A young company that rents flying cameras to sports broadcasters needs its first dollies over a pitch this season. The product is a cable-suspended stadium camera dolly: it hangs in four ropes, stays level while winches fly it, and points a remote camera anywhere below or around it.

Winches, pulleys and ropes exist. Each rope is 4 mm aramid with optical fibre in its core, which may not be bent tighter than 30 mm radius. Ropes rise 10 to 60° toward their pulleys, and each wanders 30° either way in plan. The usual camera is a 2/3-inch box type. Its base lies 58 mm under the lens axis and takes two 3/8-16 screws, 60 mm apart. The company owns V-mount batteries of 14.4 V, 230 Wh and 1.25 kg. Camera balance must be adjustable.

Dollies work outdoors, in rain, above people. A camera whose mount lets go must stay aboard.

The maker is a small precision machine shop with two fitters. No single tool may cost more than €1,500.

| Need | Target or limit |
|---|---|
| Volume | 10 a year |
| Payload: camera, lens, adapter | up to 8 kg |
| Flying mass with a 4 kg camera set | 30 kg |
| Acceleration, any direction | 4.5 m/s² |
| Pull in any one rope | up to 1,200 N |
| Lean of the rope plane to be levelled out | ±30° |
| Pan | endless |
| Tilt | 90° up to 100° down |
| Roll | ±45° |
| Pan, tilt and roll speed | 360°/s |
| Plan, camera at any angle, ropes excluded | within a 700 mm circle |
| Height, camera at any angle | 2,000 mm |
| Running time on one battery set | 8 h |
| Cost without camera, lens and batteries | €40,000 |

The designer's answer:

**1. What the ropes must carry**

I expect about 33 kg with the usual camera and 37 kg with 8 kg of payload. Rising at 4.5 m/s², that is 37 × 14.3 = 530 N. With all ropes at their flattest, each pulls 530 / (4 × sin 10°) = 760 N. The 1,200 N limit leaves room for uneven sharing.

**2. Put the gimbal between batteries and camera**

Hanging everything under a top gimbal is simple. But with the centre of mass half a metre down, sideways flight asks 33 × 4.5 × 0.5 = 74 Nm to stay plumb. The ropes can't react that. They pull 95 mm from the hub's centre, only 95 × sin 32° = 50 mm to each side of one levelling axis. The hub tips at about 33 × 9.81 × 0.05 = 16 Nm. When ropes wander 30° toward that axis, the lugs at 70 mm and the 25 mm links leave only 70 × sin 32° + 25 × sin 2° = 38 mm, and it tips at about 12 Nm.

So a tall frame surrounds the gimbal. Four batteries, 5 kg, sit 676 mm above it, and the tilt axis lies 640 mm below. An 8 kg payload lowers the balance by about 4 × 640 / 37 = 69 mm. The gimbal's beam therefore slides 63 mm down, which takes up most of that, and 15 mm up.

**3. End the ropes without crushing the fibre**

A knot or a small eye bends the fibre too sharply. Each rope instead winds 4.5 turns on a 60 mm drum, which holds the fibre at 32 mm radius against the limit of 30 mm. At a wet friction of 0.07, the turns leave 1,200 / e^(0.07 × 28.3) = 166 N for the tail clamp and a potted sleeve. A swivel and a hinge on each rope follow its direction, through the 10 to 60° and ±30° asked.

**4. Level about one point**

Both levelling axes cross in a 60 mm block of 7075.

- **Level 1** has one play-free strain-wave drive of 120:1. It ends 129 mm from the centre; a 139 mm gearmotor there would end at 188 mm.
- **Level 2** has room along the beam, so two planetary gearmotors share it. At light load they pull against each other to remove play.

Polyurethane wedges stop both axes at 31°. There are no brakes: trimmed with its centre of mass below both axes, the dolly hangs upright by itself.

**5. A frame that opens, slides and stays affordable**

A moulded carbon frame would be lighter, but its mould breaks the tooling limit. A welded frame couldn't be opened to fit the gimbal. I use 40 × 40 × 2 mm 6063 tube with screwed, milled plugs.

Rising at 4.5 m/s², the middle beam sees 265 N × 149 mm = 40 Nm. Through its screw and access holes that is about 18 MPa, against some 170 MPa yield. Straps clamp its slide plates to the uprights. If they slip, the plates catch on a bolt through each upright, after a drop of up to 63 + 15 = 78 mm. Whether the bolts bear that jolt has to be worked out.

**6. Endless pan round a wired shaft**

A motor in line with the shaft would block the cables. The shaft is hollow, with a slip ring above, and the motor stands beside it on 24:80 gears. Two preloaded angular-contact bearings carry the head. A sprung second wheel takes up backlash with 5 × 16 N × 27 mm = 2.2 Nm.

**7. Tilt and roll round the camera**

A roll bearing behind the camera would lengthen a train that already measures 494 mm. The camera sits inside a 310 mm ring on four V-rollers instead. The upper two have eccentric studs for preload. A horseshoe plate joins the rollers to the tilt trunnions.

I size the pan, tilt and roll drives to reach 360°/s in half a second, 12.6 rad/s². Inertias are estimates.

| Axis | Needed | Rated | Motor speed at full rate |
|---|---|---|---|
| Level 1 | under 5 Nm, by trim | 39 Nm, set by the reducer | 1,200 rpm at 60°/s |
| Level 2 | under 5 Nm, by trim | two × 18 Nm = 36 Nm | 1,960 rpm at 60°/s |
| Pan | 0.38 kg m² × 12.6 = 5 Nm | 1.9 × 80/24 = 6 Nm | 6,000 rpm |
| Tilt | about 4 Nm, with 20 mm imbalance | 0.2 × 50 × 0.7 = 7 Nm | 3,000 rpm |
| Roll | about 3 Nm, likewise | two × 0.4 × 260/24, taken as 8 Nm | 3,800 rpm |

Six identical trunnions in 6804 bearings serve both levelling axes and tilt. One bearing-block pattern accepts every drive and encoder there.

**8. Power above, wires inside**

Two strings of two batteries give 28.8 V and 920 Wh. Power and signals run inside the uprights, through the pan shaft and down the yoke. Motors and encoders have separate screened leads. Two switching stages in series cut the drives on a stop.

**Making the parts**

- **Tubes:** sawn and drilled in jigs; the uprights also get a milled notch. Most frame joints share one screw pattern.
- **Corners, blocks and clamps:** milled 6061. The cross block, rope hub and rope links are 7075. Bearing seat and pilot are bored in one set-up.
- **Flat plates up to 8 mm thick:** laser-cut, then reamed or tapped where needed.
- **Shafts, motor housings and rollers:** turned. Gears are hobbed.
- **Dome, floor and drive caps:** spun 5052 on simple formers. A laminate dome needs a mould and hand labour. Spinning asks for round shapes and generous bends.
- **Pan covers and lens hood:** printed ASA, since no mould pays at ten a year.
- **Bought:** motors, reducers, bearings, encoders, slip ring, gyro, fibre converter, seals and fasteners.

**Assembly and service**

1. Build the gimbal, pan unit and battery tower as separate bench units, so both fitters can work.
2. Join them to the left upright, close the frame with the right one, and tighten the straps.
3. Build the roller ring into the horseshoe, then close the yoke arms over its trunnions.
4. Add the tilt drive, boards, camera and lens.
5. Fit batteries and dome. Pegs in the floor's notches line up its screws.
6. Wind on the ropes and balance.

The pan cover comes off in halves. The motor's half must first rise 30 mm, so a beam trimmed more than 33 mm down has to be raised for that job.

**Check against the brief**

| Target | Verdict |
|---|---|
| 10 a year | Not shown: no dies or moulds, but the shop's hours per dolly have to be worked out |
| 30 kg | Missed: about 33.3 kg estimated. The batteries are 5 kg of it, and 8 h takes all four. Question to the buyer: may the winches fly 3.3 kg more, plus the trim weights? |
| 8 kg payload, 4.5 m/s² | Beam stress is low; whole dolly to be load-tested |
| 1,200 N a rope | To be proof-tested, with drum friction wet |
| ±30° levelling | Met in travel; stops stand at 31° |
| Endless pan | Met: all leads pass the slip ring, and the axis has no stop |
| Tilt and roll ranges | Met: tilt stops 3° and roll 6° past the range; the hood clears the yoke bar by about 4 mm with the camera 20 mm forward |
| 360°/s | To be tested |
| 700 mm circle | Met: 622 mm with the camera 20 mm forward |
| 2,000 mm height | Met: about 1,756 mm, lens down |
| 8 h | To be tested: 920 Wh / 115 W = 8.0 h, without margin. The 115 W is an estimate, and cold or aged batteries hold less. The mean draw must be worked out, then cut or given more capacity |
| Rain | Open: the level 2 and roll gearmotors, the level 1 ring encoder, the camera, the lens and the small electronics on the cradle have no cover or sealing class in the model. Covers or sealed units must be chosen, then tested |
| Camera retention | Steel strop round the lens neck; to be drop-tested |
| Camera balance | Met along the lens, 20 mm each way; beyond 13 mm back, the front rod clamp must slide back too, to clear the hood. Missed sideways and in height, where nothing adjusts: trim weights on the cradle must provide both. Their size and place have to be worked out. On the roll ring they would sit about 70 mm behind the tilt axis and use up travel along the lens. They also add to the flying mass |
| Tool limit | Not costed; the special tools are jigs, spinning formers and a spline broach |
| €40,000 | Not costed; stock tube, spun covers, printed shells and shared blocks serve it |

Three weak spots stay open. The level drives are stronger than the ropes can react for long, so good trim matters. Their servo boards must also limit lasting torque to 5 Nm an axis, which isn't in the model yet. At rest the hub tips at about 12 Nm, but dropping at 4.5 m/s² it tips at about 33 × (9.81 − 4.5) × 0.038 = 6.7 Nm. In sideways flight with 8 kg of payload, 5 Nm lets the centre of mass lie 5 / (37 × 4.5) = 0.03 m below the levelling axes. The limit is to be tested, also with the rope plane leaning 30°. Above 2.2 Nm the pan gears' play can open, and full acceleration asks 5 Nm: the springs must give 5 / (5 × 0.027) = 37 N each, not 16 N. The motor driver's pin connections must be checked against its datasheet before boards are ordered.

I haven't yet put the trim weights into the model that follows. I hold back its release for them, for the open points above and for the buyer's answer on mass.

design.py (build123d, millimetres) builds the pieces and their assembly, and ends with product, the parts list, where each made piece names the folder of its shop programs. Its other words: bodies: what moves as one, the first standing still; joins: how the copies of a body hold; joints: a tree, each at 0 in the pose drawn; couples: gears, screws, belts and cables; cables: drawn only; order: each copy with the way it comes from, and how far; show: about six seconds of the product at work; stands: false if it is held, hung or bolted down; mounted: what a wall, door or bench holds; part_of: the larger machine; yearly: how many are made in a year; spec: the ratings, loads, sizes and flows of such a product; drives: what moves each axis; tools: tool points with their payload; unit: two parts of one bought reducer or screw. Part 1 of 5:

FILE: design.py
"""Flying dolly of a four-rope stadium camera: battery dome, upright frame, rope gimbal and pan, tilt and roll head."""
import math
from functools import cache

from build123d import *


# ---------------------------------------------------------------- axes and pose
Z_TILT = 159
Z_YOKE_BAR, Z_LOW_BEAM, Z_MID_BEAM, Z_GIMBAL, Z_TOP_BEAM = (Z_TILT + rise for rise in (330, 380, 560, 640, 1115))
FRAME_TURN, TILT_UP = -24, 3
ROPE_D, ROPE_LAY, ROPE_SPREAD, ROPE_RISE, ROPE_DRAWN = 4, 4.2, 32, 28, 900
ROPE_SWINGS = (2, 2, 7, 0)  # each swivel points at its pulley
# From the gimbal's centre. Each fibre hangs in a bight under its plug, which the gimbal, the rope's rise and the trim draw out
FIBRE_LOOPS = [[(-80, -200, 240), (-30, -210, 355), (0, -200, 455), (0, -135, 415), (-15, -105, 305), (-85, -100, 330)],
               [(-105, 225, 215), (-115, 265, 405), (-90, 200, 445), (-75, 170, 305), (-65, 100, 325)]]
FREE_TAILS = [[(156, -160, 200), (212, -167, 240)], [(62, 200, 160), (40, 214, 120), (51, 244, 85), (71, 265, 60)]]

# ---------------------------------------------------------------- threads, heads and bearings
PITCH = {3: 0.5, 4: 0.7, 5: 0.8, 6: 1.0}
CLEAR = {3: 3.4, 4: 4.5, 5: 5.5, 6: 6.6}
CAP_HEAD = {3: (5.5, 2.5), 4: (7, 3), 5: (8.5, 4), 6: (10, 5)}  # ISO 4762: head, key
BUTTON_KEY = {3: 2, 4: 2.5, 5: 3, 6: 4}  # ISO 7380
BUTTON_FLANGE = {4: (9.4, 0.8), 6: (13.6, 1.2)}  # ISO 7380-2: diameter, thickness
BEARING = {"6804": (20, 23.8, 32, 7), "7005": (25, 32, 47, 12), "698": (8, 11.5, 19, 6), "686": (6, 8.2, 13, 5)}  # bore, inner ring, outside, width
CLINCH, STANDOFF_D = {4: (5.4, 7.9), 5: (6.4, 8.7)}, 4.2  # self-clinching nuts: hole, body
LEAD = 0.4  # lead-in chamfer
KEY_W = 4  # DIN 6885
WASHER_T, LARGE_WASHER_T = 1.6, 3  # ISO 7089 and DIN 7349, M6
SQUEEZE = 1  # a sealing grommet is so much larger than its hole
CIRCLIP = {6: (5.7, 0.8, 0.7, 8.2), 20: (19, 1.3, 1.2, 23.6)}  # DIN 471: groove, its width, thickness, outside
NIP = 0.2  # a bearing stands so far out of its seat, for its plate to clamp it
TRUNK_D, FEED_D, POWER_D, SIGNAL_D, CORE_LEAD_D = 7, 5, 4.5, 3, 1.5  # cables

# ---------------------------------------------------------------- upright frame
TUBE, WALL, UPRIGHT_X = 40, 2, 220
PLUG_L, PLUG_PLAY, PLUG_LEAD, KNEE_LEG = 35, 0.3, 1, 40  # plugs, milled to the measured bore of each batch of drawn tube (EN 754-8)
PLUG = TUBE - 2 * WALL - PLUG_PLAY
TUBE_SCREWS = [(17, -12), (17, 12)]  # from a tube's end, across it
DUCT_D, DUCT_OFF, TOP_DUCT_D = 18, 2, 20  # cable ducts through the plugs
WINDOW_D, WINDOW_FLOOR, WINDOW_PLUG = 17, 7.2, (3, 4)  # a hole in each knee's throat takes the duct's corner away; its plug's depth and length
DUCT_LANES = {"trunk": (0, 0, TRUNK_D), "power A": (0, -6.2, POWER_D), "power B": (0, 6.2, POWER_D), "signal A": (-5.6, -3.6, SIGNAL_D), "signal B": (-5.6, 3.6, SIGNAL_D)}
OUTLET_LANES = {"power A": (-2.4, -1.6), "power B": (2.4, -1.6), "signal A": (-1.6, 2.6), "signal B": (1.6, 2.6)}
ACCESS_D, YOKE_ACCESS_D, GROMMET_HOLE, WEEP_D, CORE_D = 11, 9.5, 14, 3.4, 18
INNER_X = UPRIGHT_X - TUBE / 2
Z_UPRIGHT = Z_LOW_BEAM + KNEE_LEG
Z_FLOOR = Z_TOP_BEAM + TUBE / 2
UPRIGHT_L = Z_FLOOR - WALL - Z_UPRIGHT
NOTCH_DEPTH, NOTCH_R = 39.5, 3.5
Z_OUTLET = Z_GIMBAL + 150
BACKING_T, BACKING_W = 4, 35.5  # plates inside the tubes, under the screw heads that the dolly and the head hang on
CORNER_SCREWS = [(-12, 12), (12, 12)]
SLIDE_T, SLIDE_W, SLIDE_H, SLIDE_PLUG_L = 10, 60, 120, 30
STRAP_T, STRAP_BACK, STRAP_GAP, STRAP_SCREW_Y, STRAP_Z = 14, 10, 1, 25, (33, 93)
TRIM_UP, TRIM_DOWN, TRIM_BOLT_Y = 15, 63, 12  # the middle beam slides down for a heavy camera; should its straps slip, the frame hangs on two bolts
Z_TRIM_BOLT = Z_MID_BEAM + SLIDE_H - TUBE / 2 + TRIM_UP + CAP_HEAD[6][0] / 2
MID_HALF = INNER_X - SLIDE_T

# ---------------------------------------------------------------- the bearing block that all six trunnions share
BLOCK_T, PILOT_D, PILOT_H, DRIVE_PCD = 16, 30, 2, 54
TRUNNION_D, SPIGOT_L, COLLAR_D, COLLAR_L = 20, 12, 23.5, 3
READ_GAP = 0.3  # between every encoder ring and its read head
JOURNAL_L = BLOCK_T - PILOT_H - READ_GAP  # an encoder ring is set flush with the journal's end
TRUNNION_BORE, SPLINE_D, SPLINE_W, SPLINE_ANGLES = 13, 16, 3.5, (30, 90, 150)  # ISO 14 spline 6 x 13 x 16: 50 Nm presses its flanks with 60 MPa
SPLINE_PLAY = (0.3, 0.07)  # off the shaft, over its teeth and across each: the middle of ISO 14's sliding fit, H9/d10
PIN_D, PIN_SEAT, PIN_SLIP, PIN_L, PIN_IN = 5, 4.97, 5.02, 14, 6
BLOCK_SEAT, OUTPUT_L = BEARING["6804"][2] - 0.01, 22

# ---------------------------------------------------------------- gimbal
CROSS, CROSS_H, CROSS_CORNER = 60, 40, 10
BLOCK_AT = CROSS / 2 + COLLAR_L
PILLOW_W, PILLOW_FOOT, BLOCK_SCREW_X = 50, Z_GIMBAL - Z_MID_BEAM - TUBE / 2, 12
PILLOW_BOSS_D, PILLOW_RELIEF, PILLOW_RELIEF_Y = 40, 8, 14  # room for the hub plate when both axes are at their ends
CHEEK_D, CHEEK_NECK = 64, 36
HUB_Z, HUB_T, HUB_WAIST, LUG_AT, LUG_R, LUG_ROOT = 40, 10, 30, 70, 12, (7, 37)
LEVEL_MOTOR_D, LEVEL_MOTOR_L, LEVEL_GEARHEAD_L, LEVEL_FLANGE, LEVEL_FLANGE_T = 42, 139, 66, 48, 5
STEADY_X, STEADY_T, STEADY_D = 146, 14, 52
STOP_ANGLE, STOP_PAD_L = 31, 40  # polyurethane wedges of 95 Shore A, met flat; 50 Nm presses them in by 3 degrees

# ---------------------------------------------------------------- rope terminations
LINK_L, LINK_W, LINK_H, LINK_TAIL, LINK_THROAT, LINK_PLAY = 25, 21.6, 24.7, 10, 15, 0.3
ROPE_PIN_D, ROPE_PIN_L, HINGE_PIN_L = 8, 25, 30  # ISO 7379 shoulder screws
BUSH_D, BUSH_L, BUSH_FLANGE, BUSH_T = 10, 4.5, 15, 1  # two flanged bushes in each eye
END_T, END_EYE_R, END_RING_R, END_LOBE_R = 3, 10, 35, 7
DRUM_D, DRUM_BORE, DRUM_W, DRUM_SCREW_R = 60, 44, 23.9, 26
WRAP_R, WRAP_TURNS = (DRUM_D + ROPE_D) / 2 + 0.1, 4.5  # the fibre bears a radius of 30; wet, at a friction of 0.07, the turns leave 170 N of 1200
DRUM_AT = (50, WRAP_R)  # the rope's line touches the drum and runs through the hinge pin
TAIL_AT, TAIL_L, TAIL_T, TAIL_LANE, TAIL_CAP_W = 42, 30, 11, 7, 22
TAIL_GROOVE = (4.4, 3.4)  # the clamp seats on its post when the rope is squeezed by 15%, so that it spares the fibre
TAIL_SLEEVE = (8, 16)  # potted on the rope's end, where the fibre breaks out; it bears on post and clamp, so that the rope cannot creep through
TAIL_SCREWS, TAIL_CLAMP_SCREWS = [(-11, -5.5), (11, -5.5)], [(-4.5, 0), (4.5, 0)]

# ---------------------------------------------------------------- strain-wave drive of level 1 and tilt
REDUCER_D, REDUCER_L, REDUCER_ROOM, REDUCER_RECESS, RECESS_H = 64, 22, 44, 46, 1.5
MOTOR_L, STATOR_D, STATOR_BORE, STATOR_END, ROTOR_BORE = 25, 42, 25, 14, 16
ROTOR_END, MAGNET, LONG_STACK = 27, (6, 2.5), 15  # the level motor is so much longer than the tilt motor
BEARING_PLATE_Z, BEARING_PLATE_T, BEARING_LIP_D = MOTOR_L + NIP, 2, 10.5
CIRCLIP_ROOM = 11.8  # the lugs of the rotor's circlip (DIN 471) turn inside the plate
ROTOR_BEARING_Z = BEARING_PLATE_Z - BEARING["686"][3]
MOTOR_LEAD_Z, LEAD_HOLE, LEAD_GROMMET_L, LEAD_ROOM, LEAD_SLOT_W, LEAD_SLOT_R = 5, 7, 4, 5, 8, 23.5  # the phases leave the rear winding and run forward in a slot
ENCODER_BOARD, ENCODER_T, ENCODER_HOLES, SPACER_H = (42, 24), 1, [(-16.5, 0), (16.5, 0)], 3
ENCODER_Z = BEARING_PLATE_Z + BEARING_PLATE_T + SPACER_H
ENCODER_LEAD_Z = ENCODER_Z + ENCODER_T + 1.5
DRIVE_CAP_END, DRIVE_CAP_SCREW_Z = 80, 29
RING_ENCODER_T, RING_T, RING_SEAT = 8, 4, TRUNNION_D - 0.04

# ---------------------------------------------------------------- spun covers: inside radius, depth, sheet, then (radius, angle, straight) from the flat crown down
DOME = (157.5, 304, 1.2, [(36, 86.5, 232), (200, 3.5, None)])
FLOOR = (154.1, 26, 3, [(8, 90, None)])
FLARE = (-5, -30, 0)  # the mouth leads the O-ring in, and a lever lifts the cap by it
TILT_CAP = (58.8, 35, 1.2, [(110, 16, 0), (19, 74, None), FLARE])
DRIVE_CAP = (32.25, 39, 1.2, [(4, 90, None), FLARE])
DRIVE_CAP_LEAD_Z = DRIVE_CAP_END - DRIVE_CAP[2] - REDUCER_L - LONG_STACK - ENCODER_LEAD_Z
DRIVE_SEAL, TILT_SEAL = (61, 2, 22.5), (113, 2.5, 42)  # greased O-rings between the caps' mouths and their screws: bore, cord, height
DOME_LIFT, DOME_SCREW_Z, DOME_SCREW_ANGLES = 5, 21, (45, 135, 225, 315)
DOME_PEG_Z, DOME_PEG_ANGLES, DOME_NOTCH_W = 26, (30, 120, 210, 300), 4.6  # the dome's pegs drop into notches of the floor, which lines up its screws

# ---------------------------------------------------------------- pan unit, heights from the base's underside
PAN_D, PAN_STUB, PAN_FLOOR, PAN_WEB, PAN_BOSS_D, PAN_RIM, PAN_LOBE = 152, 80, 6, 4, 65, 3, (70, 14)
PAN_SEAL, SHAFT_SPACER, BORE_SPACER, PAN_BEARING_GAP, PAN_BORE = (30, 40, 5), (31.5, 25.1), (46.9, 41), 6, 16
RETAINER_Z, RETAINER_T, RETAINER_SCREW_R = PAN_FLOOR + PAN_BEARING_GAP + 2 * BEARING["7005"][3], 3, 28
PAN_BOSS_TOP = RETAINER_Z - 2 * NIP
LAP_STOCK = 0.04  # a side; the two spacers between the bearings are lapped together, equal within 0.003, so that the pair keeps its preload
PAN_POST_R, PAN_POST_H, PAN_DECK_T, PAN_DECK_D = 62, 24, 6, 150
DECK_PIN_R, DECK_PIN_ANGLE, DECK_PIN_L = 67, 53, 40
PAN_FLANGE_D, PAN_FLANGE_T, PAN_FLANGE_SCREWS = 60, 10, [(x, y) for x in (-13, 13) for y in (-20, 20)]
PAN_WHEEL_TEETH, PINION_TEETH, ROLL_TEETH, MODULE, BACKLASH = 80, 24, 260, 1, 0.08
PAN_WHEEL_Z, PAN_WHEEL_T, PAN_HUB_D, PAN_HUB_L, PAN_KEY_L, LOCKNUT_H = 42, 11, 33, 12.5, 8, 7
PAN_KEY_Z, PAN_KEYWAY_TO, PAN_SHAFT_END = 47, 14.3, 69.5
# Five springs of 8 N/mm turn a second wheel against the keyed one, so that the pair grips the pinion's teeth with 2.2 Nm.
SPRING_WHEEL_T, WHEEL_PLAY, WHEEL_REST_D = 4.4, 0.2, 39
SPRINGS, SPRING_R, SPRING_D, SPRING_WIRE, SPRING_COILS, SPRING_FREE, SPRING_FITTED = 5, 27, 5, 0.8, 6, 15, 13
SPRING_POCKET_W, SPRING_POCKET_DEPTH = 7.2, 2.6
TAKE_UP = math.degrees(4 * BACKLASH / (MODULE * PAN_WHEEL_TEETH))
PAN_RING, READ_HEAD, READ_PEG_D = (64, 40, 2), ((22, 38), 30), 2.5
READ_PEGS, READ_SCREWS = [(26, -9), (26, 9)], [(34, -11), (34, 11)]
PAN_MOTOR_D, PAN_MOTOR_L, PAN_BOARD_Y, SLIP_FLANGE_T = 36, 72, -50, 3
PAN_COVER_R, PAN_COVER_TOP, PAN_COVER_WALL, PAN_COVER_EDGE, PAN_COVER_SEAM = 78.3, 155, 2, 15, 1
PAN_COVER_LIFT, PAN_COVER_SCREW_Z, PAN_COVER_ANGLES, PAN_COVER_NOTCH = 5, 20, (45, 135, 225, 315), (TUBE + 8, TUBE + 1.5)
SADDLE_W, SADDLE_Z = TUBE + 4, Z_MID_BEAM - Z_LOW_BEAM - TRIM_DOWN  # the middle beam sinks between the cover's halves
DISH_R, DISH_ANGLE = 37, STOP_ANGLE + 3  # with the beam trimmed right down, the level 1 drive swings into a dish in the cover's near half
DISH_Z = SADDLE_Z + TUBE + PILLOW_FOOT
PAN_MOTOR_Y = MODULE * (PAN_WHEEL_TEETH + PINION_TEETH) / 2
PAN_DECK_Z = TUBE + PAN_POST_H
SLIP_Z = PAN_DECK_Z + PAN_DECK_T
SLIP_LEAD_Z = SLIP_Z + 36
GEARHEAD_PILOT, GEARHEAD_PCD, GEARHEAD_SHAFT, GEARHEAD_REACH = 20, 26, 8, 24
PINION_KEY_W, PINION_KEY_TO, PINION_KEYWAY_TO = 2, 4.8, 5  # DIN 6885
SLIP_RING, SLIP_STEM, SLIP_SLEEVE_L = (26, 44), (12, 16), 12  # a rubber sleeve turns the slip ring's stem and spares its bearings
PINION_T, PINION_HUB_D, PINION_L, PINION_SET_Z, PINION_FILLET, PINION_OVERHANG = 10, 18, 17, 13.5, 0.8, 3

# ---------------------------------------------------------------- yoke
ARM_Y, ARM_W, ARM_T, BAR_W, BAR_H, YOKE_LEG = 197.5, 45, 25, 40, 30, 30
YOKE_SCREWS, BAR_SCREWS = [(10, 0), (26, 0)], [(10, 7), (26, 7)]
YOKE_DUCT_D, YOKE_DUCT_OFF = 16, (0, 2.5)
YOKE_LANES = {"camera": (0, 4.2), "tilt": (-4, 1.3), "roll": (4, 1.3), "motor": (-2.5, -3.4), "encoder": (2.5, -3.4)}
ROTOR_LANES = {"camera": (0, 2.8), "tilt": (-2.8, -1.5), "roll": (2.8, -1.5)}
TRUNNION_LANES = [(0, 3, FEED_D), (3.6, -1, SIGNAL_D), (1.5, -4.2, 2.5), (-3.6, -1, SIGNAL_D), (-1.5, -4.2, 2.5)]
BARREL_Y, BARREL_D, BARREL_BORE, BARREL_L, BARREL_STEP, BARREL_WEB, BARREL_PAD = 174, 120, 110, 50, 38, 4, 62
CAP_SEAM, CAP_SCREW_Z, CAP_SCREW_ANGLES = 1.5, 46.7, (0, 180)
SKIRT_PLAY = 0.25
KEEPER_R, TILT_LOCK = 19.5, (-23, 12)  # screws that keep each tilt bearing in its seat; the lock that holds the head level
# End stops of tilt and roll: a polyurethane sleeve of 90 Shore A is stretched over a steel post, under the flange of its screw
STOP_D, STOP_POST_D, STOP_H, SLEEVE_STRETCH = 32, 12, 12, 0.5
TILT_STOP_R, TILT_STOP_ANGLE = 41, -5  # the near cheek's flanks meet it 3 degrees past each end of the range
CARRIER, CARRIER_T, CARRIER_BOARD_X = (92, 60), 2, 27
ARM_L = Z_YOKE_BAR - YOKE_LEG - Z_TILT - BARREL_PAD
BAR_HALF = ARM_Y - YOKE_LEG

# ---------------------------------------------------------------- tilt frame and roll ring, x along the lens from the tilt axis
SHOE_X, SHOE_T, SHOE_IN, SHOE_ARCH, SHOE_EAR, SHOE_EAR_ANGLE = -42, 8, 116, 155, 178, 36
SHOE_DROP = 14  # the opening lies low, so that the arch is deepest where the rollers' spread bends it most
TILT_CHEEK_H, TILT_CHEEK_SCREWS = 72, (-27, 0, 27)
SHOE_HALF = BARREL_Y - COLLAR_L
ROLL_MOTOR_D, ROLL_MOTOR_L, ROLL_MOTOR_DROP = 32, 131, 8
MOTOR_PLATE, MOTOR_PLATE_T, MOTOR_PLATE_SCREWS, PINION_PORT = (33, 58), 3, [(0, -23), (0, 23)], 32.5  # motor and pinion come out forward
MOTOR_PLATE_PINS, PIN_SLOT_L = [(-9, -21), (9, 21)], 7  # one dowel places the plate by a hole; the other clocks it in a slot that points at the first
ROLL_MOTOR_R = MODULE * (ROLL_TEETH + PINION_TEETH) / 2
RING_X, RING_W, RING_R, RING_RIM, RING_WEB, RING_IN = -79, 20, 155, 145, 4, 110
GROOVE_DEPTH, GROOVE_LAND = 4, 2
GEAR_T, GEAR_IN, GEAR_SCREW_R = 8, 114, 121
ROLLER_D, ROLLER_W, ROLLER_LAND, ROLLER_ANGLE = 28, 8, 3, 30
ROLLER_R = RING_R - GROOVE_DEPTH + (ROLLER_LAND - GROOVE_LAND + ROLLER_D) / 2
STUD_D, STUD_NECK, STUD_PILOT, STUD_TAP, STUD_FLATS, ROLLER_BARB = 14, 11, (9, 7), 15.5, (12, 7), 0.35
ECCENTRIC = 0.5  # the upper studs are turned in until their rollers touch, and 20 degrees on for preload
TIE_X, TIE_T, TIE_IN, TIE_OUT, TIE_ANGLE = -84, 4, 144, 174, 34
LOCK_R, LOCK_ANGLE, LOCK_L = 150, -14, 20  # transport lock of the ring
RING_BUFFER_R, BUFFER_D, BUFFER_POST_D, BUFFER_H = 148.5, 28, 8, 10  # the ties meet it 6 degrees past each end of the range
SHOE_WINDOW_R, SHOE_WINDOW_ANGLES, TIE_WINDOW_ANGLES = 130, range(50, 131, 16), (-22, -5, 4, 13, 22)  # lightening holes

# ---------------------------------------------------------------- cradle and payload
PLATE_X, PLATE_W, PLATE_T, PLATE_TOP = (-172, 35), 76, 10, -58
PLATE_Z = PLATE_TOP - PLATE_T
PLATE_POCKET, PLATE_POCKET_Y = (96, 13, 7), 17
CAMERA_SCREW_X, CAMERA_SLOT = (-96, -36), (52, 10.5)  # the camera slides 20 each way to balance
CAMERA_THREAD = (9.525, 1.588)  # 3/8-16 UNC camera screw
PLATE_HOLES = [(x, y) for x in (-12, 2) for y in (-22, 22)] + [(2, 0)]
GUSSET_T, GUSSET_SCREW_X, GUSSET_FOOT_Z = 10, (-100, -71, -42), (-113, -128)
GUSSET_SCREW_Z, GUSSET_Y = PLATE_Z + PLATE_T / 2, (PLATE_W + GUSSET_T) / 2
WEB_X = RING_X + RING_W - RING_WEB
GUSSET = [(-108, -58.5), (-108, -69), (-83, -96), (-79, -135), (WEB_X, -135), (WEB_X, -95), (-34, -69), (-34, -58.5)]
ROD_D, ROD_Y, ROD_Z, ROD_X = 12, 68, -60, (-150, 238)
CLAMP_T, CLAMP_HALF, CLAMP_Z, CLAMP_RECESS, CLAMP_X = 18, 77, (-79, -49), 47, (-134, 24, 230)
CLAMP_SCREW_Y, PINCH_Y, SLIT = 28, 55, 1.5
SUPPORT_T, SUPPORT_TOP = 14, -28
CAMERA_X, CAMERA_W, CAMERA_TOP, MOUNT_X, MOUNT_D = (-125, -22), 90, 54, -14, 42  # B4 bayonet
BAYONET_TURN = 40
LENS_D, LENS_END, LENS_KNOB = 76, 266, (95, 27, 50)
LENS_RINGS = [(MOUNT_X, 28), (35, 31), (68, 29), (78, 32), (115, 34), (160, 38), (206, 36.5), (212, 38)]  # x, radius
LENS_PINS, LENS_EYE = [(60, -37, 5, 37), (246, -27, 4, 88), (244, 180, 10, 54)], (165, -37, 41)  # levers and hood lock: x, angle, diameter, reach; strap eye
LENS_GRIP = [(102, -76, 50), (137, -80, 56), (175, -70, 52), (200, -60, 42), (216, -42, 24)]  # x, outer y, height
HOOD_X, HOOD_L, HOOD_BACK, HOOD_MOUTH, HOOD_R, HOOD_WALL, HOOD_COLLAR = 250, 32, (118, 92), (128, 104), 18, 2.5, 15
HOOD_SET_Z, HOOD_BOSS, HOOD_GROOVE_R, HOOD_GROOVE_W = 8, 52, 36, 4.2
LENS_RINGS += [(HOOD_X + HOOD_SET_Z + side * HOOD_GROOVE_W / 2, r) for side, r in ((-1, HOOD_GROOVE_R), (1, LENS_D / 2))]  # hood groove
ADAPTER_X, ADAPTER_W, ADAPTER_Z, ADAPTER_SCREWS = (-212, -130), 86, (-42, 44), [(-160, -30), (-160, 30)]
ADAPTER_SHIFT = 20  # a second pair of holes lets the adapter follow the camera back
ADAPTER_PLUG, ADAPTER_PLUG_X, ADAPTER_PLUG_Z, PLUG_NOSE = (12, 64), (-170, -154), -32, (8, 7)
IN_LINE, IN_LINE_AT, IN_LINE_WAY, TAIL_PLUG = (12, 26), (-137, 116, -32), (4, -3, 0), (7, 16)
RISER_X, RISER_WINDOW, TALLY_AT = (-172, -148), (44, 15), (-188, -22)
INTERFACE_X, INTERFACE_SCREW_Z = -38, 40
SENSOR_X, SENSOR_SCREW_Y = -159, 19

# ---------------------------------------------------------------- inside the dome
RACK_R, RACK_W, RACK_H, RACK_T, RACK_FOOT, RACK_HEAD = 62, 78, 248, 2, 88, 40
FOOT_SCREWS, HEAD_SCREWS = [(77, -10), (77, 10)], [(49, 0)]
MOUNT_SCREWS = [(y, z) for y in (-28, 28) for z in (135, 225)]
BOARD_Z, BOARD_T, STANDOFF_H, LONG_STANDOFF_H = 56, 1.6, 8, 12
SERVO_BOARD, SERVO_HOLES = (60, 38), [(x, y) for x in (-26, 26) for y in (-15, 15)]
BRIDGE_CHIP, THERMAL_PAD, BOARD_GAP = (14, 6.1, 1.2), (14, 8, 5.5), 6  # under each servo board, pressed onto the metal that carries it
MAIN_BOARD, POWER_BOARD, MAIN_HOLES = (70, 80), (106, 80), [(x, y) for x in (-31, 31) for y in (-36, 36)]
MOUNT_T, MOUNT_Z, BATTERY, BATTERY_Z = 14, (115, 245), (55, 96, 150), 103  # V-mount; set high, to balance the head
DECK, GYRO_H, GYRO_SCREWS = (130, 130), 64, [(x, y) for x in (-18, 18) for y in (-34, 34)]
CONVERTER, CONVERTER_SCREWS = (126, 100, 50), [(x, y) for x in (-52, 52) for y in (-56, 56)]
VOLTS, BOARD_CORNER, BOARD_HOLE = 28.8, 4, 3.2
PLUG_H, SERVO_SUPPLY, SERVO_MOTORS, SERVO_ENCODERS = 11, (-23.5, 0), [(-4, -13), (9.5, -13)], [(26, 0), (15, 15)]  # sockets on the boards
POWER_PLUGS = {"string A": (14, -33), "string B": (-14, -33), "main switch": (32, -24), "stop button": (46, -30), "ground stop": (46, -16), "resistor": (46, 0),
               "pan": (46, 14), "level 1": (46, 28), "level 2": (-46, 28), "head": (-46, 8), "stabiliser": (-46, -14), "converter": (-46, -28)}
SUPPLY_AMPS = {"level 1": 5, "level 2": 5, "pan": 5, "tilt": 8, "roll": 5}  # what each drive draws at peak torque and full speed, and is limited to
RESISTOR, RESISTOR_FOOT, RESISTOR_REACH, RESISTOR_HOLES = (49, 15, 16), (29, 2.5), 35, [(-19.85, -10.7), (19.85, 10.7)]
RESISTOR_AT = Rot(0, 0, -35) * Pos(0, 122)
CONTROL_PLUGS = {"power": (0, 33), "gyro": (0, -33), "converter": (-27, 14), "lamp": (-27, -14)}
FLOOR_DUCT_X, SOCKET_R, SOCKET_ANGLES, SOCKET_FLANGE, FIBRE_PLUG_L = 118, 130, (240, 120), 3, 30
LAMP_AT, SWITCH_R, SWITCH_ANGLES, SWITCH_L = (76, -103), 120, (140, 156), 24

UP, DOWN = (0, 0, 1), (0, 0, -1)
FOOTED = (Align.CENTER, Align.CENTER, Align.MIN)
HUNG = (Align.CENTER, Align.CENTER, Align.MAX)
CUT = Mode.SUBTRACT


# ================================================================ places and features
def polar(radius, angle):
    return radius * math.cos(math.radians(angle)), radius * math.sin(math.radians(angle))


def bolt_circle(radius, count=4, start=45):
    return [polar(radius, start + k * 360 / count) for k in range(count)]


def facing(point, way):
    """A place on a face: z points out of it, and y points up where it can."""
    way = Vector(way).normalized()
    up = Vector(0, 1, 0) if abs(way.Z) > 0.99 else Vector(UP)
    return Location(Plane(point, x_dir=up.cross(way), z_dir=way))


def on_top(points, z):
    return [Pos(x, y, z) for x, y in points]


def beneath(points, z):
    return [facing((x, y, z), DOWN) for x, y in points]


def around(radius, angles, z):
    return [facing((*polar(radius, a), z), (*polar(1, a), 0)) for a in angles]


def both_faces(points, width):
    """Places at (x, z) on the front and the back of a bar."""
    return [facing((x, side * width / 2, z), (0, side, 0)) for side in (-1, 1) for x, z in points]


def boss(d, z0, z1, at=(0, 0), mode=Mode.ADD):
    with Locations((*at, z0)):
        Cylinder(d / 2, z1 - z0, align=FOOTED, mode=mode)


def block(xs, ys, zs, mode=Mode.ADD):
    """A box between limits; a single number is a width about zero."""
    spans = [s if isinstance(s, tuple) else (-s / 2, s / 2) for s in (xs, ys, zs)]
    with Locations(tuple((a + b) / 2 for a, b in spans)):
        Box(*(abs(b - a) for a, b in spans), mode=mode)


def hexagon(flats, z0, z1, mode=Mode.ADD):
    with BuildSketch(Plane.XY.offset(z0)) as sketch:
        RegularPolygon(flats / 2, 6, major_radius=False)
    extrude(sketch.sketch, z1 - z0, mode=mode)


def turn(profile, mode=Mode.ADD):
    """Revolves (radius, z) corners about z."""
    with BuildSketch(Plane.XZ) as sketch:
        Polygon(*profile, align=None)
    revolve(sketch.sketch, Axis.Z, mode=mode)


def drill(places, d, depth, blind=False, tip=140):
    """Holes down from their places; a blind one ends in the drill's point."""
    with Locations(*places):
        Cylinder(d / 2, depth, align=HUNG, mode=CUT)
    if blind:
        with Locations(*[place * Pos(0, 0, -depth) for place in places]):
            Cone(0, d / 2, d / 2 / math.tan(math.radians(tip / 2)), align=HUNG, mode=CUT)


def tap(places, d, depth):
    """Blind tapped holes, drilled two pitches deeper than the thread."""
    drill(places, d, depth)
    drill(places, d - PITCH[d], depth + 2 * PITCH[d], blind=True)


def lead_in(place, d):
    with Locations(place):
        Cone(d / 2 - LEAD, d / 2 + LEAD, 2 * LEAD, align=HUNG, mode=CUT)


def arm(start, end, radius):
    """A round-ended strip in the sketch."""
    run = Vector(end) - Vector(start)
    with Locations(Vector(start) + run / 2):
        SlotCenterToCenter(run.length, 2 * radius, rotation=math.degrees(math.atan2(run.Y, run.X)))


def corners(sketch, points):
    """The sketch's vertices nearest to the points."""
    return [min(sketch.vertices(), key=lambda v: math.dist((v.X, v.Y), p)) for p in points]


def bearing_block():
    """Seat of a 6804 bearing in the inner face; pilot bore and four M4 for a drive in the outer face."""
    boss(PILOT_D, 0, BLOCK_T, mode=CUT)
    boss(BLOCK_SEAT, 0, BEARING["6804"][3], mode=CUT)
    lead_in(facing((0, 0, 0), DOWN), BLOCK_SEAT)
    drill(on_top(DRIVE_SCREWS, BLOCK_T), 4, BLOCK_T)


def box_tube(plane, width, height, length):
    with BuildSketch(plane) as section:
        RectangleRounded(width, height, WALL)
        Rectangle(width - 2 * WALL, height - 2 * WALL, mode=CUT)
    extrude(section.sketch, length)


def tube_plug(root, way, size=(PLUG, PLUG), length=PLUG_L):
    """A plug for a tube's end, relieved at its corners and chamfered at its tip."""
    with BuildSketch(Plane(facing(root, way))) as section:
        Rectangle(*size)
        chamfer(section.vertices(), PLUG_LEAD)
    extrude(section.sketch, length - PLUG_LEAD)
    extrude(Pos(Vector(way) * (length - PLUG_LEAD)) * section.sketch, PLUG_LEAD, taper=45)


def splines(z0, z1, play=(0, 0), mode=Mode.ADD):
    with BuildSketch(Plane.XY.offset(z0)) as teeth:
        for angle in SPLINE_ANGLES:
            Rectangle(SPLINE_D - play[0], SPLINE_W - play[1], rotation=angle)
    extrude(teeth.sketch, z1 - z0, mode=mode)


def gear_outline(teeth):
    """Involute teeth of 20 degrees, one of them centred on +x."""
    pitch_r = MODULE * teeth / 2
    base, root, tip = pitch_r * math.cos(math.radians(20)), pitch_r - 1.25 * MODULE, pitch_r + MODULE

    def involute(radius):
        angle = math.acos(min(base / radius, 1))
        return math.tan(angle) - angle

    def flank(radius, middle, side):
        half = (math.pi * MODULE / 2 - BACKLASH) / (2 * pitch_r) + involute(pitch_r) - involute(radius)
        return polar(radius, middle + side * math.degrees(half))

    edges, step, start = [], 360 / teeth, max(base, root)
    for middle in (k * step for k in range(teeth)):
        for side in (-1, 1):
            if base > root:
                edges.append(Edge.make_line(flank(root, middle, side), flank(base, middle, side)))
            edges.append(Edge.make_three_point_arc(*(flank(r, middle, side) for r in (start, pitch_r, tip))))
        edges.append(Edge.make_line(flank(tip, middle, -1), flank(tip, middle, 1)))
        edges.append(Edge.make_line(flank(root, middle, 1), flank(root, middle + step, -1)))
    return Face(Wire.combine(edges)[0])


def mandrel(form, grow=0.0):
    """The line of a spun cup, crown at z = 0 and mouth up, as runs of two points (straight) or three (arc); grow moves it outward."""
    radius, depth, _, bends = form
    runs, r, z, heading = [], 0, -grow, 0
    flare_in, flare_l = polar(-FLARE[0], -FLARE[1]) if FLARE in bends else (0, 0)
    flare_out = (-FLARE[0] - flare_in) * (1 + grow / FLARE[0]) if flare_l else 0
    for bend_r, angle, straight in bends:
        reach = bend_r + grow
        dr, dz = polar(reach, heading + 90)
        arc = [(r + dr + a, z + dz + b) for a, b in (polar(reach, heading - 90 + angle * k / 2) for k in range(3))]
        runs.append(arc)
        heading += angle
        r, z = arc[-1]
        if straight != 0:
            dr, dz = polar(straight or depth - flare_l - z, heading)
            r, z = r + dr, z + dz
            runs.append([arc[-1], (r, z)])
    flat = radius + grow + flare_out - r
    return [[(0, -grow), (flat, -grow)]] + [[(a + flat, b) for a, b in run] for run in runs]


def spin(form):
    inside, outside = mandrel(form), mandrel(form, form[2])
    with BuildSketch(Plane.XZ) as wall:
        with BuildLine():
            for run in inside + outside + [[inside[0][0], outside[0][0]], [inside[-1][-1], outside[-1][-1]]]:
                Line(*run) if len(run) == 2 else ThreePointArc(*run)
        make_face()
    revolve(wall.sketch, Axis.Z)


def seal_groove(form, seal):
    """Root radius and both edges of the groove in which a cap squeezes its O-ring by a fifth."""
    _, cord, z = seal
    return form[0] - 0.8 * cord, z - 0.66 * cord, z + 0.66 * cord


def circlip_groove(d, z):
    groove, width, _, _ = CIRCLIP[d]
    return groove / 2, z, z + width


def cut_groove(root, low, high):
    turn([(root, low), (root + 5, low), (root + 5, high), (root, high)], CUT)


def circuit_board(size, holes, thickness=BOARD_T):
    with BuildSketch() as outline:
        RectangleRounded(*size, BOARD_CORNER)
        with Locations(*holes):
            Circle(BOARD_HOLE / 2, mode=CUT)
    extrude(outline.sketch, thickness)


# ---------------------------------------------------------------- hole patterns that two pieces share
DRIVE_SCREWS = bolt_circle(DRIVE_PCD / 2)
GEARHEAD_SCREWS = bolt_circle(GEARHEAD_PCD / 2)
ROPE_ANGLES = [270 - ROPE_SPREAD, 270 + ROPE_SPREAD, 90 - ROPE_SPREAD, 90 + ROPE_SPREAD]
HUB_SCREWS = [(x, y) for y in (-BLOCK_AT - BLOCK_T / 2, BLOCK_AT + BLOCK_T / 2) for x in (-BLOCK_SCREW_X, BLOCK_SCREW_X)]
PILLOW_SCREWS = [(y, x) for x, y in HUB_SCREWS]
STEADY_SCREWS = [(side * (STEADY_X + STEADY_T / 2), y) for side in (-1, 1) for y in (-BLOCK_SCREW_X, BLOCK_SCREW_X)]
DRUM_SCREWS = bolt_circle(DRUM_SCREW_R, 4, 0)
TAIL = Pos(DRUM_AT[0] + TAIL_AT, 2 * WRAP_R)  # x along the rope's tail
END_SCREWS = [(DRUM_AT[0] + x, DRUM_AT[1] + y) for x, y in DRUM_SCREWS] + [(TAIL.position.X + x, TAIL.position.Y + y) for x, y in TAIL_SCREWS]
KEEPERS = bolt_circle(KEEPER_R, 3, 90)
TILT_STOP = polar(TILT_STOP_R, TILT_STOP_ANGLE)
PAN_POSTS = bolt_circle(PAN_POST_R)
DECK_PINS = bolt_circle(DECK_PIN_R, 2, DECK_PIN_ANGLE)
BAR_FLANGE_SCREWS = [(y, x) for x, y in PAN_FLANGE_SCREWS]
SPRING_SEATS = [Rot(0, 0, k * 360 / SPRINGS) * Pos(SPRING_R, 0) for k in range(SPRINGS)]
RETAINER_SCREWS = bolt_circle(RETAINER_SCREW_R)
PAN_MOTOR_SCREWS = [(x, PAN_MOTOR_Y + y) for x, y in GEARHEAD_SCREWS]
PAN_BOARD_HOLES = [(x, PAN_BOARD_Y + y) for x, y in SERVO_HOLES]
CARRIER_HOLES = [(side * CARRIER_BOARD_X + y, x) for side in (-1, 1) for x, y in SERVO_HOLES]
BEAM_FEET = [(side * x, y) for side in (-1, 1) for x, y in FOOT_SCREWS]
SIDE_FEET = [(y, x) for x, y in BEAM_FEET]
FLOOR_DUCTS = [(-FLOOR_DUCT_X, 0), (FLOOR_DUCT_X, 0)]
DECK_SCREWS = bolt_circle(HEAD_SCREWS[0][0], 4, 0)
FIBRE_SOCKETS = [polar(SOCKET_R, a) for a in SOCKET_ANGLES]
RESISTOR_SCREWS = [tuple((RESISTOR_AT * Pos(*at)).position)[:2] for at in RESISTOR_HOLES]
SWITCHES = [polar(SWITCH_R, a) for a in SWITCH_ANGLES]
ROLL_MOTOR_ANGLES = (180 + ROLL_MOTOR_DROP, -ROLL_MOTOR_DROP)
ROLL_MOTORS = [polar(ROLL_MOTOR_R, a) for a in ROLL_MOTOR_ANGLES]
ROLL_MOTOR_SCREWS = [(x + a, y + b) for x, y in ROLL_MOTORS for a, b in MOTOR_PLATE_SCREWS]
ROLL_MOTOR_PINS = [(x + a, y + b) for x, y in ROLL_MOTORS for a, b in MOTOR_PLATE_PINS]
ROLLER_ANGLES = [side + a for side in (180, 0) for a in (-ROLLER_ANGLE, ROLLER_ANGLE)]
ROLLERS = [polar(ROLLER_R, a) for a in ROLLER_ANGLES]
STUD_HOLES = [tuple(Vector(at) + Vector(polar(ECCENTRIC if at[1] > 0 else 0, a + 90)))[:2] for at, a in zip(ROLLERS, ROLLER_ANGLES)]
SHOE_SCREWS = [(side * (SHOE_HALF - SPIGOT_L / 2), y) for side in (-1, 1) for y in TILT_CHEEK_SCREWS]
GEAR_SCREWS = bolt_circle(GEAR_SCREW_R, 6, 0)
GUSSET_FEET = [(side * GUSSET_Y, z) for side in (-1, 1) for z in GUSSET_FOOT_Z]
ROLLER_X = RING_X + RING_W / 2


# ================================================================ upright frame
def upright_screws():
    top = Z_TOP_BEAM - Z_UPRIGHT
    return both_faces([(b, a) for a, b in TUBE_SCREWS] + [(x, top + z) for x, z in CORNER_SCREWS], TUBE)


def beam_screws(half, pattern=TUBE_SCREWS, width=TUBE):
    return both_faces([(end * (half - a), b) for end in (-1, 1) for a, b in pattern], width)


@cache
def make_upright():
    with BuildPart() as part:
        box_tube(Plane.XY, TUBE, TUBE, UPRIGHT_L)
        with BuildSketch(Plane.YZ.offset(-TUBE / 2)):
            with Locations((0, UPRIGHT_L)):
                RectangleRounded(TUBE - 2 * WALL, 2 * NOTCH_DEPTH, NOTCH_R)
        extrude(amount=WALL, mode=CUT)
        drill(upright_screws(), CLEAR[5], WALL)
        drill([facing((-TUBE / 2, 0, Z_OUTLET - Z_UPRIGHT), (-1, 0, 0))], GROMMET_HOLE, WALL)
        drill([facing((-TUBE / 2, TRIM_BOLT_Y, Z_TRIM_BOLT - Z_UPRIGHT), (-1, 0, 0))], CLEAR[6], TUBE)
    return part.part


@cache
def make_top_beam():
    with BuildPart() as part:
        box_tube(Plane.YZ.offset(-INNER_X), TUBE, TUBE, 2 * INNER_X)
        drill(beam_screws(INNER_X), CLEAR[5], WALL)
        drill(on_top(BEAM_FEET, TUBE / 2), CLEAR[5], WALL)
        drill(beneath(BEAM_FEET, -TUBE / 2), ACCESS_D, WALL)
        drill(on_top(FLOOR_DUCTS, TUBE / 2), TOP_DUCT_D, WALL)
    return part.part


@cache
def make_middle_beam():
    with BuildPart() as part:
        box_tube(Plane.YZ.offset(-MID_HALF), TUBE, TUBE, 2 * MID_HALF)
        drill(beam_screws(MID_HALF), CLEAR[5], WALL)
        drill(on_top(PILLOW_SCREWS, TUBE / 2), CLEAR[6], WALL)
        drill(on_top(STEADY_SCREWS, TUBE / 2), CLEAR[5], WALL)
        drill(beneath(PILLOW_SCREWS + STEADY_SCREWS, -TUBE / 2), ACCESS_D, WALL)
    return part.part


def backing_plate(screws, d, window):
    with BuildSketch() as outline:
        RectangleRounded(2 * (max(x for x, _ in screws) + 9), BACKING_W, 3)
        SlotOverall(*window, mode=CUT)
        with Locations(*screws):
            Circle(CLEAR[d] / 2, mode=CUT)
    extrude(outline.sketch, BACKING_T)


@cache
def make_beam_backing():
    with BuildPart() as part:
        backing_plate(PILLOW_SCREWS, 6, (62, 20))
    return part.part


LOW_HALF = (UPRIGHT_X - KNEE_LEG - PAN_STUB) / 2


@cache
def make_low_beam():
    with BuildPart() as part:
        box_tube(Plane.YZ.offset(-LOW_HALF), TUBE, TUBE, 2 * LOW_HALF)
        drill(beam_screws(LOW_HALF), CLEAR[5], WALL)
        drill(beneath([(0, 0)], -TUBE / 2), WEEP_D, WALL)
    return part.part


def knee_window(post, beam):
    """The middle of a knee's throat."""
    return facing((-0.7 * post[0], 0, beam[0] / 2 + 0.2 * post[0]), (-1, 0, 1))


def knee(post, beam, leg, post_screws, beam_screws, duct, duct_off):
    """A mitred corner between a tube that rises (post: x, y size) and one that leaves toward -x (beam: z, y size)."""
    x, z, less = post[0] / 2, beam[0] / 2, 2 * WALL + PLUG_PLAY
    inner, end, short = 0.4 * post[0], leg + PLUG_L, duct / 2 + WALL
    throat = [(-x, z + inner), (-x - inner, z)]
    with BuildSketch(Plane.XZ) as side:
        Polygon((-leg, -z), (-x, -z), (x, post[0] - z), (x, leg), (-x, leg), *throat, (-leg, z), align=None)
        fillet(corners(side, throat), 8)
    extrude(side.sketch, post[1] / 2, both=True)
    tube_plug((0, 0, leg), UP, (post[0] - less, post[1] - less))
    tube_plug((-leg, 0, 0), (-1, 0, 0), (beam[1] - less, beam[0] - less))
    tap(both_faces([(b, leg + a) for a, b in post_screws], post[1] - less), 5, 9.2)
    tap(both_faces([(-leg - a, -b) for a, b in beam_screws], beam[1] - less), 5, 9.2)
    drill([Pos(-duct_off[0], 0, end)], duct, end + duct_off[0] - short - x + z, blind=True)
    drill([facing((-end, 0, duct_off[1]), (-1, 0, 0))], duct - 0.5, end + duct_off[1] - short - x + z, blind=True)
    drill([knee_window(post, beam) * Pos(0, 0, WALL)], WINDOW_D, WALL + (beam[0] + inner) / math.sqrt(2) - WINDOW_FLOOR, blind=True, tip=118)


@cache
def make_frame_knee():
    with BuildPart() as part:
        knee((TUBE, TUBE), (TUBE, TUBE), KNEE_LEG, TUBE_SCREWS, TUBE_SCREWS, DUCT_D, (DUCT_OFF, DUCT_OFF))
    return part.part


@cache
def make_top_corner():
    end = -TUBE / 2 - PLUG_L
    with BuildPart() as part:
        with BuildSketch(Plane.XY.offset(-PLUG / 2)) as section:
            with Locations((-TUBE / 2, 0)):
                Rectangle((TUBE + PLUG) / 2, PLUG, align=(Align.MIN, Align.CENTER))
            chamfer(section.vertices().group_by(Axis.X)[-1], PLUG_LEAD)
        extrude(amount=(TUBE + PLUG) / 2)
        chamfer(part.faces().sort_by(Axis.Z)[0].edges().sort_by(Axis.X)[1:], PLUG_LEAD)
        tube_plug((-TUBE / 2, 0, 0), (-1, 0, 0))
        block(TUBE, TUBE, (TUBE / 2 - WALL, TUBE / 2))
        tap(both_faces(CORNER_SCREWS + [(-TUBE / 2 - a, b) for a, b in TUBE_SCREWS], PLUG), 5, 9.2)
        drill([facing((end, 0, 0), (-1, 0, 0))], TOP_DUCT_D, TOP_DUCT_D / 2 - end, blind=True)
        drill(beneath([(0, 0)], -TUBE / 2), TOP_DUCT_D - 1, TUBE / 2)
    return part.part


def strap_screws(x):
    return [facing((x, y, z), (1, 0, 0)) for z in STRAP_Z for y in (-STRAP_SCREW_Y, STRAP_SCREW_Y)]


@cache
def make_slide_plate():
    with BuildPart() as part:
        with BuildSketch(Plane.YZ):
            with Locations((0, (SLIDE_H - TUBE) / 2)):
                RectangleRounded(SLIDE_W, SLIDE_H, 4)
        extrude(amount=-SLIDE_T)
        tube_plug((-SLIDE_T, 0, 0), (-1, 0, 0), length=SLIDE_PLUG_L)
        tap(both_faces([(-SLIDE_T - a, b) for a, b in TUBE_SCREWS], PLUG), 5, 9.2)
        drill(strap_screws(0), 5, SLIDE_T)
        drill(around(SLIDE_T + SLIDE_PLUG_L, [180], 0), CORE_D, SLIDE_PLUG_L, blind=True)
    return part.part


@cache
def make_clamp_strap():
    with BuildPart() as part:
        with BuildSketch() as outline:
            with Locations((STRAP_GAP, 0)):
                Rectangle(TUBE + STRAP_BACK - STRAP_GAP, SLIDE_W, align=(Align.MIN, Align.CENTER))
            with Locations((0, 0)):
                RectangleRounded(2 * TUBE, TUBE + 0.6, 2.6, mode=CUT)
        extrude(amount=STRAP_T / 2, both=True)
        drill([facing((TUBE + STRAP_BACK, y, 0), (1, 0, 0)) for y in (-STRAP_SCREW_Y, STRAP_SCREW_Y)], CLEAR[5], TUBE + STRAP_BACK)
    return part.part


# ================================================================ gimbal
def trunnion_profile():
    """Before the circlip's groove is cut."""
    back, bore, seat, spigot, nose = -COLLAR_L - SPIGOT_L, TRUNNION_BORE / 2, (TRUNNION_D + 0.01) / 2, (TRUNNION_D - 0.02) / 2, RING_SEAT / 2
    width = BEARING["6804"][3]
    return [(bore + LEAD, back), (spigot - LEAD, back), (spigot, back + LEAD), (spigot, -COLLAR_L), (COLLAR_D / 2, -COLLAR_L), (COLLAR_D / 2, 0), (seat, 0),
            (seat, width + LEAD), (nose, width + 2 * LEAD), (nose, JOURNAL_L - LEAD), (nose - LEAD, JOURNAL_L),
            (bore + LEAD, JOURNAL_L), (bore, JOURNAL_L - LEAD), (bore, back + LEAD)]


@cache
def make_trunnion():
    with BuildPart() as part:
        turn(trunnion_profile())
        cut_groove(*circlip_groove(TRUNNION_D, BEARING["6804"][3]))
        splines(-COLLAR_L - SPIGOT_L, JOURNAL_L, mode=CUT)
        drill(around(TRUNNION_D / 2, [90], -COLLAR_L - SPIGOT_L / 2), PIN_D, TRUNNION_D)
    return part.part


CROSS_PINS = bolt_circle(CROSS / 2 - SPIGOT_L / 2, 4, 0)


@cache
def make_cross_block():
    with BuildPart() as part:
        Box(CROSS, CROSS, CROSS_H)
        chamfer(part.edges().filter_by(Axis.Z), CROSS_CORNER)
        drill(around(CROSS / 2, (0, 90), 0), TRUNNION_D, CROSS)
        for mouth in around(CROSS / 2, (0, 90, 180, 270), 0):
            lead_in(mouth, TRUNNION_D)
        drill(on_top(CROSS_PINS, CROSS_H / 2), PIN_SEAT, CROSS_H)
    return part.part

@cache
def make_pillow_block():
    half, foot = PILLOW_W / 2, TUBE / 2 - WALL
    with BuildPart() as part:
        with BuildSketch() as outline:
            Polygon((-foot, -PILLOW_FOOT), (foot, -PILLOW_FOOT), (half, -half), (half, half), (-half, half), (-half, -half), align=None)
            fillet(outline.vertices().group_by(Axis.Y)[-1], 5)
        extrude(amount=BLOCK_T)
        with BuildSketch() as relief:
            with Locations((0, PILLOW_RELIEF_Y)):
                Rectangle(2 * PILLOW_W, half, align=(Align.CENTER, Align.MIN))
            Circle(PILLOW_BOSS_D / 2, mode=CUT)
            fillet([v for v in relief.vertices() if abs(v.X) < half], 7.5)
        extrude(amount=PILLOW_RELIEF, mode=CUT)
        bearing_block()
        tap([facing((x, -PILLOW_FOOT, BLOCK_T / 2), (0, -1, 0)) for x in (-BLOCK_SCREW_X, BLOCK_SCREW_X)], 6, 16)
    return part.part


@cache
def make_motor_steady():
    foot = TUBE / 2 - WALL
    with BuildPart() as part:
        with BuildSketch() as outline:
            Circle(STEADY_D / 2)
            Rectangle(2 * foot, PILLOW_FOOT, align=(Align.CENTER, Align.MAX))
            fillet(corners(outline, [(-foot, -foot), (foot, -foot)]), 8)
            Circle(LEVEL_MOTOR_D / 2 + 0.1, mode=CUT)
        extrude(amount=STEADY_T)
        tap([facing((x, -PILLOW_FOOT, STEADY_T / 2), (0, -1, 0)) for x in (-BLOCK_SCREW_X, BLOCK_SCREW_X)], 5, 10)
    return part.part


@cache
def make_hub_cheek():
    with BuildPart() as part:
        with BuildSketch() as outline:
            Circle(CHEEK_D / 2)
            Rectangle(CHEEK_NECK, HUB_Z, align=(Align.CENTER, Align.MIN))
            fillet(corners(outline, [(x, CHEEK_NECK / 2) for x in (-CHEEK_NECK / 2, CHEEK_NECK / 2)]), 8)
        extrude(amount=BLOCK_T)
        bearing_block()
        tap([facing((x, HUB_Z, BLOCK_T / 2), (0, 1, 0)) for x in (-BLOCK_SCREW_X, BLOCK_SCREW_X)], 6, 17)
    return part.part


@cache
def make_hub_plate():
    lugs = [polar(LUG_AT, a) for a in ROPE_ANGLES]
    with BuildPart() as part:
        with BuildSketch() as outline:
            Rectangle(HUB_WAIST, 2 * (BLOCK_AT + BLOCK_T + 6))
            for x, y in lugs:
                root = (math.copysign(LUG_ROOT[0], x), math.copysign(LUG_ROOT[1], y))
                arm(root, (x, y), LUG_R)
            nooks = [(sx * x, sy * y) for sx in (-1, 1) for sy in (-1, 1) for x, y in ((HUB_WAIST / 2, LUG_ROOT[1] - LUG_R - 2), (LUG_ROOT[0], BLOCK_AT + BLOCK_T + 6))]
            fillet(corners(outline, nooks), 8)
            with Locations(*lugs):
                Circle(BUSH_D / 2, mode=CUT)
            with Locations(*HUB_SCREWS):
                Circle(CLEAR[6] / 2, mode=CUT)
        extrude(amount=HUB_T)
    return part.part


def stop_wedge(reach, base, width, crest):
    """Heights from the gimbal's centre; each flank lies where a face that is reach from the centre ends its swing."""
    lean = math.radians(STOP_ANGLE)
    flank = [(x, reach / math.cos(lean) + abs(x) * math.tan(lean)) for x in (-width / 2, -crest / 2, crest / 2, width / 2)]
    with BuildSketch() as section:
        Polygon(*flank, (width / 2, base), (-width / 2, base), align=None)
    extrude(section.sketch, STOP_PAD_L / 2, both=True)


@cache
def make_stop_pad():
    """Under the hub plate; the top of the cross block meets it."""
    with BuildPart() as part:
        stop_wedge(CROSS_H / 2, HUB_Z, HUB_WAIST, 4)
    return part.part


@cache
def make_beam_pad():
    """On the middle beam; the rims of the hub cheeks meet it."""
    with BuildPart() as part:
        stop_wedge(CHEEK_D / 2, PILLOW_FOOT, TUBE, 18)
    return part.part


@cache
def make_swivel_link():
    with BuildPart() as part:
        with BuildSketch(Plane.XZ) as side:
            with Locations((-LINK_TAIL, 0)):
                Rectangle(LINK_L + 2 * LINK_TAIL, LINK_H, align=(Align.MIN, Align.CENTER))
            fillet(side.vertices().group_by(Axis.X)[-1], 9)
            RectangleRounded(2 * LINK_THROAT, HUB_T + 2 * BUSH_T + LINK_PLAY, 2.6, mode=CUT)
            with Locations((LINK_L, 0)):
                Circle(BUSH_D / 2, mode=CUT)
        extrude(amount=LINK_W / 2, both=True)
        boss(ROPE_PIN_D, -LINK_H / 2, LINK_H / 2, mode=CUT)
    return part.part


@cache
def make_termination_plate():
    with BuildPart() as part:
        with BuildSketch() as outline:
            with Locations(Pos(*DRUM_AT) * Rot(0, 0, 210)):
                Circle(END_RING_R)
            arm((0, 0), DRUM_AT, END_EYE_R)
            arm((DRUM_AT[0], END_SCREWS[-1][1]), END_SCREWS[-1], END_LOBE_R)
            fillet([v for v in outline.vertices() if abs(math.dist((v.X, v.Y), DRUM_AT) - END_RING_R) < 0.01], 5)
            Circle(ROPE_PIN_D / 2, mode=CUT)
            with Locations(DRUM_AT):
                Circle(DRUM_BORE / 2 - 1.5, mode=CUT)
            with Locations(*END_SCREWS):
                Circle(CLEAR[4] / 2, mode=CUT)
        extrude(amount=END_T)
    return part.part


@cache
def make_rope_drum():
    with BuildPart() as part:
        boss(DRUM_D, 0, DRUM_W)
        boss(DRUM_BORE, 0, DRUM_W, mode=CUT)
        chamfer(part.edges().filter_by(GeomType.CIRCLE), LEAD)
        drill(on_top(DRUM_SCREWS, DRUM_W), 4, DRUM_W)
    return part.part


TAIL_SEAT = facing((0, TAIL_GROOVE[1] / 2, 0), (0, 1, 0))


@cache
def make_tail_post():
    width, depth = TAIL_GROOVE
    with BuildPart() as part:
        block(TAIL_L, (depth / 2 - TAIL_T, depth / 2), DRUM_W)
        block(TAIL_L, depth, (TAIL_LANE - width / 2, TAIL_LANE + width / 2), CUT)
        drill(on_top(TAIL_SCREWS, DRUM_W / 2), 4, DRUM_W)
        drill([TAIL_SEAT * at for at in on_top(TAIL_CLAMP_SCREWS, 0)], 4, TAIL_T)
    return part.part


@cache
def make_tail_clamp():
    with BuildPart() as part:
        with BuildSketch():
            RectangleRounded(TAIL_L, TAIL_CAP_W, 1.5)
            with Locations(*TAIL_CLAMP_SCREWS):
                Circle(CLEAR[4] / 2, mode=CUT)
        extrude(amount=END_T)
    return part.part


# ================================================================ strain-wave drive, z outward from the reducer's back
def motor_housing(longer):
    outside, spigot, bore, seat = REDUCER_D / 2, (REDUCER_RECESS - 0.04) / 2, (STATOR_D + 0.04) / 2, (BEARING["686"][2] - 0.008) / 2
    stator, bearing, end, lip = STATOR_END + longer, ROTOR_BEARING_Z + longer, MOTOR_L + longer, BEARING_LIP_D / 2
    web = stator + LEAD_ROOM
    turn([(bore + LEAD, -RECESS_H), (spigot - LEAD, -RECESS_H), (spigot, LEAD - RECESS_H), (spigot, 0), (outside, 0), (outside, end - LEAD),
          (outside - LEAD, end), (seat + LEAD, end), (seat, end - LEAD), (seat, bearing), (lip, bearing), (lip, web),
          (bore - 1.5, web), (bore - 1.5, stator), (bore, stator), (bore, LEAD - RECESS_H)])
    with BuildSketch(Plane.XY.offset(-RECESS_H)) as slot:
        arm((0, -STATOR_BORE / 2), (0, -LEAD_SLOT_R), LEAD_SLOT_W / 2)
    extrude(slot.sketch, web + RECESS_H, mode=CUT)
    drill(on_top(DRIVE_SCREWS, end), CLEAR[4], end)
    drill(around(outside, [270], MOTOR_LEAD_Z), LEAD_HOLE, outside - LEAD_SLOT_R)
    drill(on_top(ENCODER_HOLES, end), 3, end - web)


@cache
def make_motor_housing():
    with BuildPart() as part:
        motor_housing(0)
    return part.part


@cache
def make_long_motor_housing():
    with BuildPart() as part:
        motor_housing(LONG_STACK)
        cut_groove(*seal_groove(DRIVE_CAP, DRIVE_SEAL))
        tap(around(REDUCER_D / 2, (0, 180), DRIVE_CAP_SCREW_Z), 3, 6)
    return part.part


def rotor_profile(longer):
    """Before the circlip's groove is cut."""
    seat, nose, tail = (ROTOR_BORE - 0.04) / 2, 2.985, 3.003
    magnets, bearing, end = STATOR_END - 1 + longer, ROTOR_BEARING_Z + longer, ROTOR_END + longer
    return [(0, -9), (nose - LEAD, -9), (nose, LEAD - 9), (nose, -2), (4.5, -2), (4.5, 1), (9, 1), (9, 2.5), (seat, 2.5), (seat, magnets - LEAD),
            (seat - LEAD, magnets), (4, magnets), (4, bearing), (tail, bearing), (tail, end - LEAD), (tail - LEAD, end), (0, end)]


def rotor_shaft(longer):
    turn(rotor_profile(longer))
    cut_groove(*circlip_groove(BEARING["686"][0], BEARING_PLATE_Z + longer))


@cache
def make_rotor_shaft():
    with BuildPart() as part:
        rotor_shaft(0)
    return part.part


@cache
def make_long_rotor_shaft():
    with BuildPart() as part:
        rotor_shaft(LONG_STACK)
    return part.part


@cache
def make_bearing_plate():
    with BuildPart() as part:
        with BuildSketch():
            RectangleRounded(*ENCODER_BOARD, BOARD_CORNER)
            Circle(CIRCLIP_ROOM / 2, mode=CUT)
            with Locations(*ENCODER_HOLES):
                Circle(CLEAR[3] / 2, mode=CUT)
        extrude(amount=BEARING_PLATE_T)
    return part.part


def drive_cap_screws():
    return around(DRIVE_CAP[0] + DRIVE_CAP[2], (0, 180), DRIVE_CAP_END - DRIVE_CAP[2] - REDUCER_L - DRIVE_CAP_SCREW_Z)


@cache
def make_drive_cap():
    with BuildPart() as part:
        spin(DRIVE_CAP)
        drill(drive_cap_screws(), CLEAR[3], 3)
        drill(around(DRIVE_CAP[0] + DRIVE_CAP[2], [270], DRIVE_CAP_LEAD_Z), 6, 3)
    return part.part
